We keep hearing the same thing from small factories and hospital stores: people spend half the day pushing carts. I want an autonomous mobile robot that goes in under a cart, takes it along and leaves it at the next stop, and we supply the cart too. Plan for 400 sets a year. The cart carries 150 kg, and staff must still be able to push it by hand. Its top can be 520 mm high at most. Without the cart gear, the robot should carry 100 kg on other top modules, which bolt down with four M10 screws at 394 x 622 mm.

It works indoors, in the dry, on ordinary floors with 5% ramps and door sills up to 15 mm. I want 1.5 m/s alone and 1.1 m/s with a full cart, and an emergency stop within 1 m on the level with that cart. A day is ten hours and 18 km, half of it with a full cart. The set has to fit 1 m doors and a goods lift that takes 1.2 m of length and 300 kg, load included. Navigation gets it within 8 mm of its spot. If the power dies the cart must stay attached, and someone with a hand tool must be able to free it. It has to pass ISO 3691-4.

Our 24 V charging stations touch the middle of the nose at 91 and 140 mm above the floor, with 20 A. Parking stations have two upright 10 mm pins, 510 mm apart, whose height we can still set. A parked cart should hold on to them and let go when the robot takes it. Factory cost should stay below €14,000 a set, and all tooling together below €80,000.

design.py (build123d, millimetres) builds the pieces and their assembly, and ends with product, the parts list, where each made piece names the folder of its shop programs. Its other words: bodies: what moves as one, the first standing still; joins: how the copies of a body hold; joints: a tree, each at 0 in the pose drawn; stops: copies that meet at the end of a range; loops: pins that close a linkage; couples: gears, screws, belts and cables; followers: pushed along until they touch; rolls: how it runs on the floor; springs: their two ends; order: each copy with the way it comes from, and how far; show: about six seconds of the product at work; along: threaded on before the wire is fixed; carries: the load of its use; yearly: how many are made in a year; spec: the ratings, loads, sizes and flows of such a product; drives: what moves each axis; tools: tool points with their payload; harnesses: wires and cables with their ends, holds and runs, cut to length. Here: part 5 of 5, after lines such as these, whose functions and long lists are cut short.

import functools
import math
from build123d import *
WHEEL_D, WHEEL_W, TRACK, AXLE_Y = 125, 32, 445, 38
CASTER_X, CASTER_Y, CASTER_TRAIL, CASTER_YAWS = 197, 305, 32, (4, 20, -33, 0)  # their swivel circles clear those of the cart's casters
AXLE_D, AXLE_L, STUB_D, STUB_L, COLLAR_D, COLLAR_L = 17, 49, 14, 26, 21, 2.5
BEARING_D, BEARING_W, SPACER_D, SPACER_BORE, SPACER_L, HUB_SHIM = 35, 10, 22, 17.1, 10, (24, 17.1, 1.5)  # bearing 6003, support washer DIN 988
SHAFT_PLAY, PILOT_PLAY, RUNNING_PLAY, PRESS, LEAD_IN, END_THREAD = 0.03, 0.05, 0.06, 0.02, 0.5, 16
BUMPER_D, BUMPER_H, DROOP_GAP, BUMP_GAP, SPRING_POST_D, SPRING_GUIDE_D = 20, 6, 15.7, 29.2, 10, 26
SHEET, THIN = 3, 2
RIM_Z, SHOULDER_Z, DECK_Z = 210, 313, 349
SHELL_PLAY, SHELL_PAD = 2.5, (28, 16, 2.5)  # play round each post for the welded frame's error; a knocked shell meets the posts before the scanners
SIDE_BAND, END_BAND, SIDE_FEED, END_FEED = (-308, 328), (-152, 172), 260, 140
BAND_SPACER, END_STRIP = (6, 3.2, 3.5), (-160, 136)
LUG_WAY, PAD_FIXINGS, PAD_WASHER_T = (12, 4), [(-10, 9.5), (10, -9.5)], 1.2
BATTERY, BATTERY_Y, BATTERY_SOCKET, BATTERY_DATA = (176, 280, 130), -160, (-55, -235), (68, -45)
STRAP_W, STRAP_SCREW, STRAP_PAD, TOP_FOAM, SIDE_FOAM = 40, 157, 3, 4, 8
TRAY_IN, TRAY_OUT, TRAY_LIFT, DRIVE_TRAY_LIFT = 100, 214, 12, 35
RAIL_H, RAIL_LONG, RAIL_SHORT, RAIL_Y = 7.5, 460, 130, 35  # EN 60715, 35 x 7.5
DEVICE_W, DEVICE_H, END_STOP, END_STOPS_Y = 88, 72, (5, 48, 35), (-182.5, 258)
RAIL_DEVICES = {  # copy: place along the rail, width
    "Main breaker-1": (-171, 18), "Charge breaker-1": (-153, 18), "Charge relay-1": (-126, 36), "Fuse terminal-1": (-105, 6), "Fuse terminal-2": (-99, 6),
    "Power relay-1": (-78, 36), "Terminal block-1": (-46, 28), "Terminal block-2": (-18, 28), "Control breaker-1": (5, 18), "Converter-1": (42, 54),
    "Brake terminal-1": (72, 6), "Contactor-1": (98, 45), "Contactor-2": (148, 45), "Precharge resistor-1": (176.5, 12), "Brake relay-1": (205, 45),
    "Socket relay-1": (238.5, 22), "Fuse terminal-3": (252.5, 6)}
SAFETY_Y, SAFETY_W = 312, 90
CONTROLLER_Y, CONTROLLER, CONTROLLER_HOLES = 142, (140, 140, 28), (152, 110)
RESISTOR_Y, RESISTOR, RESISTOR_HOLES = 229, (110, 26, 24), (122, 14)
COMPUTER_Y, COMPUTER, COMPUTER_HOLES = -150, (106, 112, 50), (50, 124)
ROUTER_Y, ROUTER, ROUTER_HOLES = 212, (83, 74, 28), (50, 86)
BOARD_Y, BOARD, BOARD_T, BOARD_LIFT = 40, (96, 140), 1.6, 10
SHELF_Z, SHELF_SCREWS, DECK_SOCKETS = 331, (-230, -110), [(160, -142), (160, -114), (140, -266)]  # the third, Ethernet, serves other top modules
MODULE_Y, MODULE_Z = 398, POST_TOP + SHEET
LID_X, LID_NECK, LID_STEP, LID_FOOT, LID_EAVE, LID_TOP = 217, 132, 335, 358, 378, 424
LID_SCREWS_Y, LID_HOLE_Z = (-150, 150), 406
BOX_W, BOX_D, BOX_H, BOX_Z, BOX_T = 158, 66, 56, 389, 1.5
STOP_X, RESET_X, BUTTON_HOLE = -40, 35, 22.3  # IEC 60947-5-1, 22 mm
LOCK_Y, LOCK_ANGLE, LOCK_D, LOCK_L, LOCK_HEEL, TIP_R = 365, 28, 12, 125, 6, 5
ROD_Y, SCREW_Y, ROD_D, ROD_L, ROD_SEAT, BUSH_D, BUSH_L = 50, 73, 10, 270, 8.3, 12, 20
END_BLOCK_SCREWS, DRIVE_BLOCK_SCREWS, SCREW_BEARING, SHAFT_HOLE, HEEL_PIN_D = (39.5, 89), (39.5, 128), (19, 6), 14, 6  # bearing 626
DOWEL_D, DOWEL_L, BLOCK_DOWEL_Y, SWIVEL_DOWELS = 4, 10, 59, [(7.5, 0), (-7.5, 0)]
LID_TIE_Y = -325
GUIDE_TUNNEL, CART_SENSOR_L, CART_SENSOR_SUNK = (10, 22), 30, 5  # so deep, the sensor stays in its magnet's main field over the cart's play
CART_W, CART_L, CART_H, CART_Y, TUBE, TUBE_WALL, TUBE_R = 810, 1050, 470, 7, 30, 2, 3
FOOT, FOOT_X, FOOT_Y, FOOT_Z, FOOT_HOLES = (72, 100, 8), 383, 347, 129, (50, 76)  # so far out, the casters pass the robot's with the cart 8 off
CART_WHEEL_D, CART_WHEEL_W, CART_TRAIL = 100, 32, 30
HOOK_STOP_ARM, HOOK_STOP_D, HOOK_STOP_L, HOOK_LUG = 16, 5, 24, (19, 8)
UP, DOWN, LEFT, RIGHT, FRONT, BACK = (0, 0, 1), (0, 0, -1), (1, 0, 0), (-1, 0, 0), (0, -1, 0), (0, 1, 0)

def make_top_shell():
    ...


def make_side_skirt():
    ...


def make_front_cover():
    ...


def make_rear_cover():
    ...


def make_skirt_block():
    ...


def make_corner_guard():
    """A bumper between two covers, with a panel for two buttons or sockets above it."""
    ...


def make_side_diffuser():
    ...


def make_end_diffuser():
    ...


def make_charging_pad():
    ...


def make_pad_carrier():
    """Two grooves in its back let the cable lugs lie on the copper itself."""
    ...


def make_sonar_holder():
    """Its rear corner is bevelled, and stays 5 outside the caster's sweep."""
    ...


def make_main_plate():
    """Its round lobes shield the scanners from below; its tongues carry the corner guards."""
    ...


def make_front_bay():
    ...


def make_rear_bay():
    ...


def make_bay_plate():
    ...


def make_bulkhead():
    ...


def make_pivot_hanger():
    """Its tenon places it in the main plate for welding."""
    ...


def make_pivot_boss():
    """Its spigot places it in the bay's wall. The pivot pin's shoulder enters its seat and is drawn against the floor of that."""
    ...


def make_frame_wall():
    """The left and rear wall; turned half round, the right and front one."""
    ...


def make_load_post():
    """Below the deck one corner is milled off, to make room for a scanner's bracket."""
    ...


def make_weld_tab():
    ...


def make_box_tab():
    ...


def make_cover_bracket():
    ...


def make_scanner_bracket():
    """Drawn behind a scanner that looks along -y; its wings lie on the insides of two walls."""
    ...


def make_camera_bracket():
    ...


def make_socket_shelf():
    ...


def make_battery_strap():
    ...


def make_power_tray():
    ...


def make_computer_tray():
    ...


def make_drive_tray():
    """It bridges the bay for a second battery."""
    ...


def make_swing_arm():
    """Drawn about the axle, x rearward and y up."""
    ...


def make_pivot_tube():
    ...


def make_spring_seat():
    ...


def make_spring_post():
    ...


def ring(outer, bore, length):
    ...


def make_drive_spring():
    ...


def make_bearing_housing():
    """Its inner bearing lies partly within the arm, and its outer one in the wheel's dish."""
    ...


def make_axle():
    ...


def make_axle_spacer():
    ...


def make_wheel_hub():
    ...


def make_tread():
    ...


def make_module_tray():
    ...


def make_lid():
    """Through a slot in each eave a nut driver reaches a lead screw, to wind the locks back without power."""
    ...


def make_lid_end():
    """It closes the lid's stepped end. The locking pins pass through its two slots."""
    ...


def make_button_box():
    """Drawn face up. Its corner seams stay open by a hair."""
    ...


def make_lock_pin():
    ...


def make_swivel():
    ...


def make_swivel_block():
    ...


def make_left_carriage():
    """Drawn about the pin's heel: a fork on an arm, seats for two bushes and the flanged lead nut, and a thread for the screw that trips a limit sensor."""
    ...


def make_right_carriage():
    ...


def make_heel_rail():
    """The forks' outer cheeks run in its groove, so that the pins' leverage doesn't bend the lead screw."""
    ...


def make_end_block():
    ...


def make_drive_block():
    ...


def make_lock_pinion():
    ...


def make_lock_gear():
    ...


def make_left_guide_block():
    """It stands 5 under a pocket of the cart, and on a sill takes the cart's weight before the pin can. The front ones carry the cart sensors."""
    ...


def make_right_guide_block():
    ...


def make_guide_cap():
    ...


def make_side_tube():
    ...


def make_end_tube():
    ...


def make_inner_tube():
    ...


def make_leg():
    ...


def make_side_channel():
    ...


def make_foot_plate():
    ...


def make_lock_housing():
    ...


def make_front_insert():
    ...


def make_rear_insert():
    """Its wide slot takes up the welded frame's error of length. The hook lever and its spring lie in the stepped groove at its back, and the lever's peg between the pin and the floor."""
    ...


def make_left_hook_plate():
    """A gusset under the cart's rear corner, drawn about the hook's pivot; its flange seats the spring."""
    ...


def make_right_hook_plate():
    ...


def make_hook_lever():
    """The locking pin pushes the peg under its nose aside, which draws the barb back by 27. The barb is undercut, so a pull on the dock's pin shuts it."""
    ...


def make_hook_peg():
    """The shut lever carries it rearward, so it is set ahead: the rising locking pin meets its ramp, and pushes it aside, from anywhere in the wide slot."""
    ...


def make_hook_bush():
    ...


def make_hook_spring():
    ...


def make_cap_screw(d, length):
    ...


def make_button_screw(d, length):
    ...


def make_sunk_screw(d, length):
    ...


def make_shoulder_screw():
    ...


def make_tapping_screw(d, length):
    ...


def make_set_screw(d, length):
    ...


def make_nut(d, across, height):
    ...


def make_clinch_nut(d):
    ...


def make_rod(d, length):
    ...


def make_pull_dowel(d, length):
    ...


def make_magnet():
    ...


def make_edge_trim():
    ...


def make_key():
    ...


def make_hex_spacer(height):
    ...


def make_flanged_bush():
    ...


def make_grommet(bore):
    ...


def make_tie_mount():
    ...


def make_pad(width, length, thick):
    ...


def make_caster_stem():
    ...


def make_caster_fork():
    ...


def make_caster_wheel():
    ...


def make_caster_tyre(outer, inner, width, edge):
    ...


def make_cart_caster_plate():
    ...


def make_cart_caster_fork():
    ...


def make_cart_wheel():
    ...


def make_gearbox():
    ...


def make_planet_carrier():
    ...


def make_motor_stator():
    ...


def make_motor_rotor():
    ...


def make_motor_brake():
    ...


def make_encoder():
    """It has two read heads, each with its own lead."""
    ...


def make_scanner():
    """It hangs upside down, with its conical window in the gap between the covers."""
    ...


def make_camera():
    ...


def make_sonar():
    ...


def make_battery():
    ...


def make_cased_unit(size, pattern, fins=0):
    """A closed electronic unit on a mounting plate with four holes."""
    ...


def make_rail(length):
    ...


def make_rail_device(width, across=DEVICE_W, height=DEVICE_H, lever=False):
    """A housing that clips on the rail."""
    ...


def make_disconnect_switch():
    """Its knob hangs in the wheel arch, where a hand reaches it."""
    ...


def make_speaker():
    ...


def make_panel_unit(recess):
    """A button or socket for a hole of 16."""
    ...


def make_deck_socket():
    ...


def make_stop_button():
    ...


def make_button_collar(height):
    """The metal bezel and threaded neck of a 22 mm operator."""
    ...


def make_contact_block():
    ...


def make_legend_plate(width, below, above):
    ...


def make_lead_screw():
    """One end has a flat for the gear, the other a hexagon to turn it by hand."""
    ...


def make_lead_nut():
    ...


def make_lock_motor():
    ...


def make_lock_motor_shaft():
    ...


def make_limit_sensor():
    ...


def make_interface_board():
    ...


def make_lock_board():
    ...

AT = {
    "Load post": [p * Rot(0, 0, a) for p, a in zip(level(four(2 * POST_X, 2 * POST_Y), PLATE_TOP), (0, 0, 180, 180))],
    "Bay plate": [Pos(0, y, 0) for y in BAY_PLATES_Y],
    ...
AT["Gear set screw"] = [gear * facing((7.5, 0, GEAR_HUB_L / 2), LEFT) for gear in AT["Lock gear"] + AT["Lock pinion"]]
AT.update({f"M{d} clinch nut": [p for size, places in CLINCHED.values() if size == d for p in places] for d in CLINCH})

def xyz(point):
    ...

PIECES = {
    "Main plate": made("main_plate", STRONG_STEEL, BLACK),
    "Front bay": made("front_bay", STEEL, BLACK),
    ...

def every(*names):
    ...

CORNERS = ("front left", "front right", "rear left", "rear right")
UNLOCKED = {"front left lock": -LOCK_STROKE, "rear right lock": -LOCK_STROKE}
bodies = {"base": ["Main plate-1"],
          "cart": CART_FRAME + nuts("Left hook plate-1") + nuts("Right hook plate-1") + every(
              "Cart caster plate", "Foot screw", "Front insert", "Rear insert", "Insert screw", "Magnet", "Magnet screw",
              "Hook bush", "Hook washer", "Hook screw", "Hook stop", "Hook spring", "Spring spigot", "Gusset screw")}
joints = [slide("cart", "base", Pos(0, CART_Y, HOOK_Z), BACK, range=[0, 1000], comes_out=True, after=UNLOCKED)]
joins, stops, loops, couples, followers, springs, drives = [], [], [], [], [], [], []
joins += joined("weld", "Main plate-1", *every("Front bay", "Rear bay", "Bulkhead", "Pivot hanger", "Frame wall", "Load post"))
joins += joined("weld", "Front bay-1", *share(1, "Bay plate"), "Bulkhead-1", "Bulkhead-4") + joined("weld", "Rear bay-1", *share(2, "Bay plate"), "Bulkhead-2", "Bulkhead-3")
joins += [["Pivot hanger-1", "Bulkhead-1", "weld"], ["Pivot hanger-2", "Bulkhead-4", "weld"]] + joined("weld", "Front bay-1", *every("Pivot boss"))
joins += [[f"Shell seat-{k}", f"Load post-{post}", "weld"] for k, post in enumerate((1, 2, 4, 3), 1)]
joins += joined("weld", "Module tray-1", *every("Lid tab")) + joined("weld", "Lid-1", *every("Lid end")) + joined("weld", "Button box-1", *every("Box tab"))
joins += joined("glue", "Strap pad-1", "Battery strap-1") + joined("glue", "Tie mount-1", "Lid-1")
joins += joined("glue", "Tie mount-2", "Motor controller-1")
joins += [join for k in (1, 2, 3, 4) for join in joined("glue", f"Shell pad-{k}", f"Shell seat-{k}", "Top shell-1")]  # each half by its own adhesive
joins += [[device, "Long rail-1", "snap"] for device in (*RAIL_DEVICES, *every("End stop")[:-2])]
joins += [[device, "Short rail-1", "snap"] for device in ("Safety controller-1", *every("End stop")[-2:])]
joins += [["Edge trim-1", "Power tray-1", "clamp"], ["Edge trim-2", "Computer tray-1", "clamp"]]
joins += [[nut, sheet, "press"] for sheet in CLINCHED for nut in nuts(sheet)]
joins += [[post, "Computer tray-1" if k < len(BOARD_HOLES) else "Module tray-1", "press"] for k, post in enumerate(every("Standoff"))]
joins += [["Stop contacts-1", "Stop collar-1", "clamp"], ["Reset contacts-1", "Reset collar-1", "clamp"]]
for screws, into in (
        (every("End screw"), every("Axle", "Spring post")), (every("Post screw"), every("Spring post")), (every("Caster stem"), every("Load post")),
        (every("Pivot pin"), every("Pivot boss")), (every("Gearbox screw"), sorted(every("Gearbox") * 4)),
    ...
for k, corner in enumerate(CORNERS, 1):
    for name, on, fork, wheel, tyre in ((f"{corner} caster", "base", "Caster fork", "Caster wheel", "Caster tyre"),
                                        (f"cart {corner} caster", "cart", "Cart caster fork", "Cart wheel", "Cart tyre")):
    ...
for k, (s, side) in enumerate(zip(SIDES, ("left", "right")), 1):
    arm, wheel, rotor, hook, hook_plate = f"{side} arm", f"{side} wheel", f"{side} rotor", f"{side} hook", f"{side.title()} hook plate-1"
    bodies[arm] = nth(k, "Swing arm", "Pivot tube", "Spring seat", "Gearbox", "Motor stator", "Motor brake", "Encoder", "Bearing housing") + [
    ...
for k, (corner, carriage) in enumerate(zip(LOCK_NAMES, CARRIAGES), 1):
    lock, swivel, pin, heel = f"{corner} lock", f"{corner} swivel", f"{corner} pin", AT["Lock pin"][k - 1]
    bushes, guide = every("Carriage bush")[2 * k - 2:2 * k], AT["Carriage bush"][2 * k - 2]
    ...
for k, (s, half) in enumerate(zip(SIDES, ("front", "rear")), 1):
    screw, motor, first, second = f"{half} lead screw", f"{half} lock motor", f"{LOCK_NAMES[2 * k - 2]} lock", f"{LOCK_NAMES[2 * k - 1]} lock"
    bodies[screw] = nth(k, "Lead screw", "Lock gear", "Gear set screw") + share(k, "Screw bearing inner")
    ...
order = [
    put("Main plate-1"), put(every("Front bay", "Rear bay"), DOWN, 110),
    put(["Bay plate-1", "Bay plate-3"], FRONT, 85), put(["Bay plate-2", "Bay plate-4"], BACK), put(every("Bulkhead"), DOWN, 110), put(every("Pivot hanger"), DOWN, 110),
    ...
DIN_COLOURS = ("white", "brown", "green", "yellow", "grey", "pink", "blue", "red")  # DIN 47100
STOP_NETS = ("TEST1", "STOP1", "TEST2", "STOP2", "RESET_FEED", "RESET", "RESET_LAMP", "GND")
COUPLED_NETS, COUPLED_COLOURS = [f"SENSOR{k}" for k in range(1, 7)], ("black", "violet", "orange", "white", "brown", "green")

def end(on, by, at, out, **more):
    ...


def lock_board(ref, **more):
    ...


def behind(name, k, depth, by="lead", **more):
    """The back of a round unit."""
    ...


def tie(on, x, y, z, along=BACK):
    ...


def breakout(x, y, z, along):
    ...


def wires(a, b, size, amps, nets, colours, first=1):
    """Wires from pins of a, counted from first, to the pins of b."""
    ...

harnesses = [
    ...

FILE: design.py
    {"name": "Buttons", "after": "Stop contacts-1",
     "ends": {"deck": end("Deck socket-1", "M12 17", (*DECK_SOCKETS[0], DECK_Z), UP, exit=RIGHT, after="@lid", fitted_in_place=True, keyed="the only such plug above the deck"),
              "coupled": lock_board("J6", after="@lid", fitted_in_place=True),
              "stop": end("Stop contacts-1", "ferrule", (STOP_X + 15, -440, BOX_Z), LEFT, row=UP, pitch=4.5), "release": behind("Release switch", 1, 16),
              "reset": end("Reset contacts-1", "ferrule", (RESET_X - 15, -440, BOX_Z), RIGHT, row=UP, pitch=5)},
     "holds": {"t1": {**tie("Tie mount-1", 0, LID_TIE_Y, LID_TOP - THIN - 8), "after": "Box screw-1"}, "box": breakout(-2, -412, LID_HOLE_Z, BACK)},
     "runs": [{"via": ["deck", 305, [40, -160, 395], "t1", 95, "box"], "cover": "sleeve"}, ["box", 42, "stop"], ["box", 43, "reset"], ["box", 75, [-35, -420, 384], "release"],
              {"via": ["deck", 255, [60, -105, 392], [-14, -42, 401], "coupled"], "cover": "sleeve"}],
     "wires": [*wires("deck", "stop", "AWG26", 0.1, STOP_NETS[:4], DIN_COLOURS), *wires("deck", "reset", "AWG26", 0.1, STOP_NETS[4:], DIN_COLOURS[4:], 5),
               *wires("deck", "coupled", "AWG26", 0.1, COUPLED_NETS, COUPLED_COLOURS, 9), ["RELEASE", "deck.15", "stop.5", "AWG26 red", 0.6],
               ["RELEASE_FREE", "stop.6", "release.1", "AWG26 orange", 0.6], ["RELEASE_ON", "release.2", "deck.16", "AWG26 blue", 0.6]]},
]


def copies(piece, places):
    return [place * piece for place in places]


if __name__ == "__main__":
    assembly = Compound(children=[
        *copies(make_main_plate(), AT["Main plate"]),  # Main plate
        *copies(make_front_bay(), AT["Front bay"]),  # Front bay
        *copies(make_rear_bay(), AT["Rear bay"]),  # Rear bay
        *copies(make_bay_plate(), AT["Bay plate"]),  # Bay plate
        *copies(make_bulkhead(), AT["Bulkhead"]),  # Bulkhead
        *copies(make_pivot_hanger(), AT["Pivot hanger"]),  # Pivot hanger
        *copies(make_pivot_boss(), AT["Pivot boss"]),  # Pivot boss
        *copies(make_frame_wall(), AT["Frame wall"]),  # Frame wall
        *copies(make_load_post(), AT["Load post"]),  # Load post
        *copies(make_weld_tab(), AT["Shell seat"]),  # Shell seat
        *copies(make_cover_bracket(), AT["Cover bracket"]),  # Cover bracket
        *copies(make_clinch_nut(4), AT["M4 clinch nut"]),  # M4 clinch nut
        *copies(make_clinch_nut(5), AT["M5 clinch nut"]),  # M5 clinch nut
        *copies(make_clinch_nut(6), AT["M6 clinch nut"]),  # M6 clinch nut
        *copies(make_caster_stem(), AT["Caster stem"]),  # Caster stem
        *copies(make_caster_fork(), AT["Caster fork"]),  # Caster fork
        *copies(make_caster_wheel(), AT["Caster wheel"]),  # Caster wheel
        *copies(make_caster_tyre(WHEEL_D, 100, WHEEL_W - 1, 9), AT["Caster tyre"]),  # Caster tyre
        *copies(make_swing_arm(), AT["Swing arm"]),  # Swing arm
        *copies(make_pivot_tube(), AT["Pivot tube"]),  # Pivot tube
        *copies(make_spring_seat(), AT["Spring seat"]),  # Spring seat
        *copies(make_flanged_bush(), AT["Pivot bush"]),  # Pivot bush
        *copies(make_shoulder_screw(), AT["Pivot pin"]),  # Pivot pin
        *copies(make_spring_post(), AT["Spring post"]),  # Spring post
        *copies(make_button_screw(8, 16), AT["Post screw"]),  # Post screw
        *copies(make_drive_spring(), AT["Drive spring"]),  # Drive spring
        *copies(ring(BUMPER_D, SPRING_POST_D - 0.3, BUMPER_H), AT["Bump stop"]),  # Bump stop
        *copies(ring(22, 6.6, 2), AT["End washer"]),  # End washer
        *copies(make_button_screw(6, 12), AT["End screw"]),  # End screw
        *copies(make_gearbox(), AT["Gearbox"]),  # Gearbox
        *copies(make_planet_carrier(), AT["Planet carrier"]),  # Planet carrier
        *copies(make_motor_stator(), AT["Motor stator"]),  # Motor stator
        *copies(make_motor_rotor(), AT["Motor rotor"]),  # Motor rotor
        *copies(make_motor_brake(), AT["Motor brake"]),  # Motor brake
        *copies(make_encoder(), AT["Encoder"]),  # Encoder
        *copies(make_bearing_housing(), AT["Bearing housing"]),  # Bearing housing
        *copies(ring(BEARING_D, 23, BEARING_W), AT["Axle bearing outer"]),  # Axle bearing outer
        *copies(ring(22.8, AXLE_D, BEARING_W), AT["Axle bearing inner"]),  # Axle bearing inner
        *copies(make_axle(), AT["Axle"]),  # Axle
        *copies(make_axle_spacer(), AT["Axle spacer"]),  # Axle spacer
        *copies(ring(*HUB_SHIM), AT["Hub shim"]),  # Hub shim
        *copies(make_key(), AT["Key"]),  # Key
        *copies(make_cap_screw(5, 25), AT["Gearbox screw"]),  # Gearbox screw
        *copies(make_wheel_hub(), AT["Wheel hub"]),  # Wheel hub
        *copies(make_tread(), AT["Tread"]),  # Tread
        *copies(make_scanner(), AT["Scanner"]),  # Scanner
        *copies(make_scanner_bracket(), AT["Scanner bracket"]),  # Scanner bracket
        *copies(make_button_screw(5, 10), AT["Scanner screw"]),  # Scanner screw
        *copies(make_button_screw(5, 8), AT["Wing screw"]),  # Wing screw
        *copies(make_camera_bracket(), AT["Camera bracket"]),  # Camera bracket
        *copies(make_camera(), AT["Camera"]),  # Camera
        *copies(make_button_screw(3, 6), AT["Camera screw"]),  # Camera screw
        *copies(make_button_screw(5, 8), AT["Camera bracket screw"]),  # Camera bracket screw
        *copies(make_sonar_holder(), AT["Sonar holder"]),  # Sonar holder
        *copies(make_sonar(), AT["Sonar"]),  # Sonar
        *copies(make_button_screw(3, 8), AT["Sonar screw"]),  # Sonar screw
        *copies(make_battery(), AT["Battery"]),  # Battery
        *copies(make_pad(STRAP_W - 4, BATTERY[1] - 40, TOP_FOAM), AT["Strap pad"]),  # Strap pad
        *copies(make_pad(60, BATTERY[1] - 40, SIDE_FOAM), AT["Side pad"]),  # Side pad
        *copies(make_battery_strap(), AT["Battery strap"]),  # Battery strap
        *copies(make_button_screw(5, 8), AT["Strap screw"]),  # Strap screw
        *copies(make_disconnect_switch(), AT["Disconnect switch"]),  # Disconnect switch
        *copies(make_button_screw(6, 10), AT["Terminal screw"]),  # Terminal screw
        *copies(make_speaker(), AT["Speaker"]),  # Speaker
        *copies(make_button_screw(4, 8), AT["Plate screw"]),  # Plate screw
        *copies(make_hex_spacer(TRAY_LIFT), AT["Short spacer"]),  # Short spacer
        *copies(make_hex_spacer(DRIVE_TRAY_LIFT), AT["Long spacer"]),  # Long spacer
        *copies(make_power_tray(), AT["Power tray"]),  # Power tray
        *copies(make_computer_tray(), AT["Computer tray"]),  # Computer tray
        *copies(make_drive_tray(), AT["Drive tray"]),  # Drive tray
        *copies(make_button_screw(5, 8), AT["Tray screw"]),  # Tray screw
        *copies(make_rail(RAIL_LONG), AT["Long rail"]),  # Long rail
        *copies(make_rail(RAIL_SHORT), AT["Short rail"]),  # Short rail
        *copies(make_button_screw(4, 6), AT["Rail screw"]),  # Rail screw
        *copies(make_rail_device(*END_STOP), AT["End stop"]),  # End stop
        *copies(make_edge_trim(), AT["Edge trim"]),  # Edge trim
        *copies(make_rail_device(RAIL_DEVICES["Main breaker-1"][1], lever=True), AT["Main breaker"]),  # Main breaker
        *copies(make_rail_device(RAIL_DEVICES["Charge breaker-1"][1], lever=True), AT["Charge breaker"]),  # Charge breaker
        *copies(make_rail_device(RAIL_DEVICES["Fuse terminal-1"][1]), AT["Fuse terminal"]),  # Fuse terminal
        *copies(make_rail_device(RAIL_DEVICES["Brake terminal-1"][1]), AT["Brake terminal"]),  # Brake terminal
        *copies(make_rail_device(RAIL_DEVICES["Precharge resistor-1"][1]), AT["Precharge resistor"]),  # Precharge resistor
        *copies(make_cased_unit(RESISTOR, RESISTOR_HOLES), AT["Brake resistor"]),  # Brake resistor
        *copies(make_rail_device(RAIL_DEVICES["Charge relay-1"][1]), AT["Charge relay"]),  # Charge relay
        *copies(make_rail_device(RAIL_DEVICES["Socket relay-1"][1]), AT["Socket relay"]),  # Socket relay
        *copies(make_rail_device(RAIL_DEVICES["Power relay-1"][1]), AT["Power relay"]),  # Power relay
        *copies(make_rail_device(RAIL_DEVICES["Terminal block-1"][1]), AT["Terminal block"]),  # Terminal block
        *copies(make_rail_device(RAIL_DEVICES["Control breaker-1"][1], lever=True), AT["Control breaker"]),  # Control breaker
        *copies(make_rail_device(RAIL_DEVICES["Converter-1"][1]), AT["Converter"]),  # Converter
        *copies(make_rail_device(RAIL_DEVICES["Contactor-1"][1]), AT["Contactor"]),  # Contactor
        *copies(make_rail_device(RAIL_DEVICES["Brake relay-1"][1]), AT["Brake relay"]),  # Brake relay
        *copies(make_rail_device(SAFETY_W), AT["Safety controller"]),  # Safety controller
        *copies(make_cased_unit(CONTROLLER, CONTROLLER_HOLES), AT["Motor controller"]),  # Motor controller
        *copies(make_cased_unit(COMPUTER, COMPUTER_HOLES, fins=9), AT["Computer"]),  # Computer
        *copies(make_cased_unit(ROUTER, ROUTER_HOLES), AT["Router"]),  # Router
        *copies(make_button_screw(4, 8), AT["Unit screw"]),  # Unit screw
        *copies(ring(4.2, 3, BOARD_LIFT), AT["Standoff"]),  # Standoff
        *copies(make_interface_board(), AT["Interface board"]),  # Interface board
        *copies(make_lock_board(), AT["Lock board"]),  # Lock board
        *copies(make_button_screw(3, 6), AT["Board screw"]),  # Board screw
        *copies(make_socket_shelf(), AT["Socket shelf"]),  # Socket shelf
        *copies(make_button_screw(5, 8), AT["Shelf screw"]),  # Shelf screw
        *copies(make_deck_socket(), AT["Deck socket"]),  # Deck socket
        *copies(make_nut(16, 19, 3), AT["Socket nut"]),  # Socket nut
        *copies(make_pad(SIDE_BAND[1] - SIDE_BAND[0] - 6, 12, 2), AT["Side light"]),  # Side light
        *copies(make_pad(END_STRIP[1] - END_STRIP[0], 12, 2), AT["End light"]),  # End light
        *copies(make_side_diffuser(), AT["Side diffuser"]),  # Side diffuser
        *copies(make_end_diffuser(), AT["End diffuser"]),  # End diffuser
        *copies(ring(*BAND_SPACER), AT["Band spacer"]),  # Band spacer
        *copies(make_button_screw(3, 8), AT["Band screw"]),  # Band screw
        *copies(make_corner_guard(), AT["Corner guard"]),  # Corner guard
        *copies(make_tapping_screw(4.2, 16), AT["Guard screw"]),  # Guard screw
        *copies(make_panel_unit(8), AT["Charge socket"]),  # Charge socket
        *copies(make_panel_unit(0.5), AT["Charge switch"]),  # Charge switch
        *copies(make_panel_unit(0.5), AT["Corner button"]),  # Corner button
        *copies(ring(20, 16, 3), AT["Ring nut"]),  # Ring nut
        *copies(make_side_skirt(), AT["Side skirt"]),  # Side skirt
        *copies(make_skirt_block(), AT["Skirt block"]),  # Skirt block
        *copies(make_cap_screw(5, 20), AT["Skirt screw"]),  # Skirt screw
        *copies(make_front_cover(), AT["Front cover"]),  # Front cover
        *copies(make_rear_cover(), AT["Rear cover"]),  # Rear cover
        *copies(ring(12, 6.4, 1.6), AT["Cover washer"]),  # Cover washer
        *copies(make_button_screw(6, 12), AT["Cover screw"]),  # Cover screw
        *copies(make_pad_carrier(), AT["Pad carrier"]),  # Pad carrier
        *copies(make_charging_pad(), AT["Charging pad"]),  # Charging pad
        *copies(ring(11, 5.3, PAD_WASHER_T), AT["Pad washer"]),  # Pad washer
        *copies(make_button_screw(5, 8), AT["Pad screw"]),  # Pad screw
        *copies(make_button_screw(3, 10), AT["Pad fixing screw"]),  # Pad fixing screw
        *copies(make_button_screw(3, 10), AT["Carrier screw"]),  # Carrier screw
        *copies(make_top_shell(), AT["Top shell"]),  # Top shell
        *copies(make_pad(*SHELL_PAD), AT["Shell pad"]),  # Shell pad
        *copies(make_module_tray(), AT["Module tray"]),  # Module tray
        *copies(make_button_screw(10, 20), AT["Module bolt"]),  # Module bolt
        *copies(make_weld_tab(), AT["Lid tab"]),  # Lid tab
        *copies(make_lid(), AT["Lid"]),  # Lid
        *copies(make_lid_end(), AT["Lid end"]),  # Lid end
        *copies(make_button_screw(5, 8), AT["Lid screw"]),  # Lid screw
        *copies(make_grommet(12), AT["Grommet"]),  # Grommet
        *copies(make_grommet(0), AT["Blind grommet"]),  # Blind grommet
        *copies(make_tie_mount(), AT["Tie mount"]),  # Tie mount
        *copies(make_box_tab(), AT["Box tab"]),  # Box tab
        *copies(make_button_box(), AT["Button box"]),  # Button box
        *copies(make_button_screw(4, 6), AT["Box screw"]),  # Box screw
        *copies(make_legend_plate(50, 24, 25), AT["Stop plate"]),  # Stop plate
        *copies(make_button_collar(20), AT["Stop collar"]),  # Stop collar
        *copies(make_stop_button(), AT["Stop button"]),  # Stop button
        *copies(make_contact_block(), AT["Stop contacts"]),  # Stop contacts
        *copies(make_legend_plate(34, 16, 25), AT["Reset plate"]),  # Reset plate
        *copies(make_button_collar(10), AT["Reset collar"]),  # Reset collar
        *copies(make_rod(23, 2), AT["Reset button"]),  # Reset button
        *copies(make_contact_block(), AT["Reset contacts"]),  # Reset contacts
        *copies(ring(29, 22, 5), AT["Collar nut"]),  # Collar nut
        *copies(make_panel_unit(0.5), AT["Release switch"]),  # Release switch
        *copies(ring(20, 16, 3), AT["Release nut"]),  # Release nut
        *copies(make_lock_pin(), AT["Lock pin"]),  # Lock pin
        *copies(make_pull_dowel(HEEL_PIN_D, 24), AT["Heel pin"]),  # Heel pin
        *copies(make_heel_rail(), AT["Heel rail"]),  # Heel rail
        *copies(make_cap_screw(5, 50), AT["Heel rail screw"]),  # Heel rail screw
        *copies(make_swivel(), AT["Swivel"]),  # Swivel
        *copies(make_swivel_block(), AT["Swivel block"]),  # Swivel block
        *copies(make_cap_screw(5, 12), AT["Swivel screw"]),  # Swivel screw
        *copies(make_rod(DOWEL_D, DOWEL_L), AT["Swivel dowel"]),  # Swivel dowel
        *copies(make_rod(DOWEL_D, DOWEL_L), AT["Block dowel"]),  # Block dowel
        *copies(make_left_carriage(), AT["Left carriage"]),  # Left carriage
        *copies(make_right_carriage(), AT["Right carriage"]),  # Right carriage
        *copies(ring(BUSH_D + 2 * PRESS, ROD_D + RUNNING_PLAY, BUSH_L), AT["Carriage bush"]),  # Carriage bush
        *copies(make_button_screw(4, 6), AT["Flag screw"]),  # Flag screw
        *copies(make_rod(ROD_D, ROD_L), AT["Guide rod"]),  # Guide rod
        *copies(make_lead_screw(), AT["Lead screw"]),  # Lead screw
        *copies(make_lead_nut(), AT["Lead nut"]),  # Lead nut
        *copies(make_cap_screw(3, 35), AT["Nut screw"]),  # Nut screw
        *copies(ring(19, 10.4, 6), AT["Screw bearing outer"]),  # Screw bearing outer
        *copies(ring(10.2, 6, 6), AT["Screw bearing inner"]),  # Screw bearing inner
        *copies(make_drive_block(), AT["Drive block"]),  # Drive block
        *copies(make_end_block(), AT["End block"]),  # End block
        *copies(make_cap_screw(5, 40), AT["Block screw"]),  # Block screw
        *copies(make_lock_motor(), AT["Lock motor"]),  # Lock motor
        *copies(make_lock_motor_shaft(), AT["Lock motor shaft"]),  # Lock motor shaft
        *copies(make_cap_screw(3, 16), AT["Lock motor screw"]),  # Lock motor screw
        *copies(make_lock_gear(), AT["Lock gear"]),  # Lock gear
        *copies(make_lock_pinion(), AT["Lock pinion"]),  # Lock pinion
        *copies(make_set_screw(4, 5), AT["Gear set screw"]),  # Gear set screw
        *copies(make_limit_sensor(), AT["Limit sensor"]),  # Limit sensor
        *copies(make_cap_screw(3, 20), AT["Limit screw"]),  # Limit screw
        *copies(make_left_guide_block(), AT["Left guide block"]),  # Left guide block
        *copies(make_right_guide_block(), AT["Right guide block"]),  # Right guide block
        *copies(make_guide_cap(), AT["Guide cap"]),  # Guide cap
        *copies(make_sunk_screw(4, 16), AT["Cap screw"]),  # Cap screw
        *copies(make_cap_screw(5, 12), AT["Guide screw"]),  # Guide screw
        *copies(make_rod(8, CART_SENSOR_L), AT["Cart sensor"]),  # Cart sensor
        *copies(make_side_tube(), AT["Side tube"]),  # Side tube
        *copies(make_end_tube(), AT["End tube"]),  # End tube
        *copies(make_inner_tube(), AT["Inner tube"]),  # Inner tube
        *copies(make_leg(), AT["Leg"]),  # Leg
        *copies(make_side_channel(), AT["Side channel"]),  # Side channel
        *copies(make_foot_plate(), AT["Foot plate"]),  # Foot plate
        *copies(make_cart_caster_plate(), AT["Cart caster plate"]),  # Cart caster plate
        *copies(make_cart_caster_fork(), AT["Cart caster fork"]),  # Cart caster fork
        *copies(make_cart_wheel(), AT["Cart wheel"]),  # Cart wheel
        *copies(make_caster_tyre(CART_WHEEL_D, 74, CART_WHEEL_W, 7), AT["Cart tyre"]),  # Cart tyre
        *copies(make_cap_screw(8, 12), AT["Foot screw"]),  # Foot screw
        *copies(make_lock_housing(), AT["Lock housing"]),  # Lock housing
        *copies(make_front_insert(), AT["Front insert"]),  # Front insert
        *copies(make_rear_insert(), AT["Rear insert"]),  # Rear insert
        *copies(make_magnet(), AT["Magnet"]),  # Magnet
        *copies(make_sunk_screw(3, 10), AT["Magnet screw"]),  # Magnet screw
        *copies(make_button_screw(5, 16), AT["Insert screw"]),  # Insert screw
        *copies(make_left_hook_plate(), AT["Left hook plate"]),  # Left hook plate
        *copies(make_right_hook_plate(), AT["Right hook plate"]),  # Right hook plate
        *copies(make_hook_lever(), AT["Hook lever"]),  # Hook lever
        *copies(make_hook_bush(), AT["Hook bush"]),  # Hook bush
        *copies(ring(12, 6.4, 1.6), AT["Hook washer"]),  # Hook washer
        *copies(make_button_screw(6, 25), AT["Hook screw"]),  # Hook screw
        *copies(make_hook_peg(), AT["Hook peg"]),  # Hook peg
        *copies(make_button_screw(3, 25), AT["Peg screw"]),  # Peg screw
        *copies(make_cap_screw(5, 6), AT["Gusset screw"]),  # Gusset screw
        *copies(ring(HOOK_STOP_D + 2 * PRESS, 3, HOOK_STOP_L), AT["Hook stop"]),  # Hook stop
        *copies(make_hook_spring(), AT["Hook spring"]),  # Hook spring
        *copies(make_cap_screw(3, 4), AT["Spring spigot"]),  # Spring spigot
    ])

product = {
    "name": "Autonomous mobile robot with cart coupling module and cart",
    "yearly": 400,
    "pieces": PIECES,
    "bodies": bodies,
    "joins": joins,
    "joints": joints,
    "stops": stops,
    "loops": loops,
    "couples": couples,
    "followers": followers,
    "springs": springs,
    "drives": drives,
    "rolls": {"along": FRONT, "wheels": [["left wheel", "Tread-1"], ["right wheel", "Tread-2"],
                                         *([f"{corner} caster wheel", f"Caster tyre-{k}"] for k, corner in enumerate(CORNERS, 1)),
                                         *([f"cart {corner} caster wheel", f"Cart tyre-{k}"] for k, corner in enumerate(CORNERS, 1))]},
    "tools": [{"on": "Module tray-1", "at": [0, 0, MODULE_Z], "payload_kg": 100}],  # the deck's rating; the cart's 150 kg rest on its own casters
    "carries": [{"on": every("Side tube", "Inner tube"), "newtons": 1500}, {"on": every("Load post"), "newtons": 1000}],
    "harnesses": harnesses,
    "order": order,
    "show": [{"light": True, "seconds": 0.3}, {"move": {"roll": 500}, "seconds": 1.2}, {"move": UNLOCKED, "seconds": 1.2},
             {"move": {"roll": 1450, "cart": 950}, "seconds": 1.4},
             {"move": {"roll": 1330, "cart": 830, **{f"{corner} caster": 180 - yaw for corner, yaw in zip(CORNERS, CASTER_YAWS)}}, "seconds": 0.6},
             {"move": {"roll": 500, "cart": 0}, "seconds": 1.3}, {"move": dict.fromkeys(UNLOCKED, 0), "seconds": 1.2}],
    # 65 kg base, with an estimated 25 kg each for module and cart
    "spec": {"size": [2 * FOOT_X + FOOT[0], CART_L, CART_H], "grams": 115000, "volts": 24, "ip": 20, "run_hours": 10,
             # Two pins may take the whole pull of the wheels
             "loads": [{"on": f"Lock pin-{k}", "newtons": 240, "way": BACK, "at": xyz((AT["Lock pin"][k - 1] * Pos(0, 0, LOCK_L - TIP_R)).position)} for k in (1, 2)]},
}
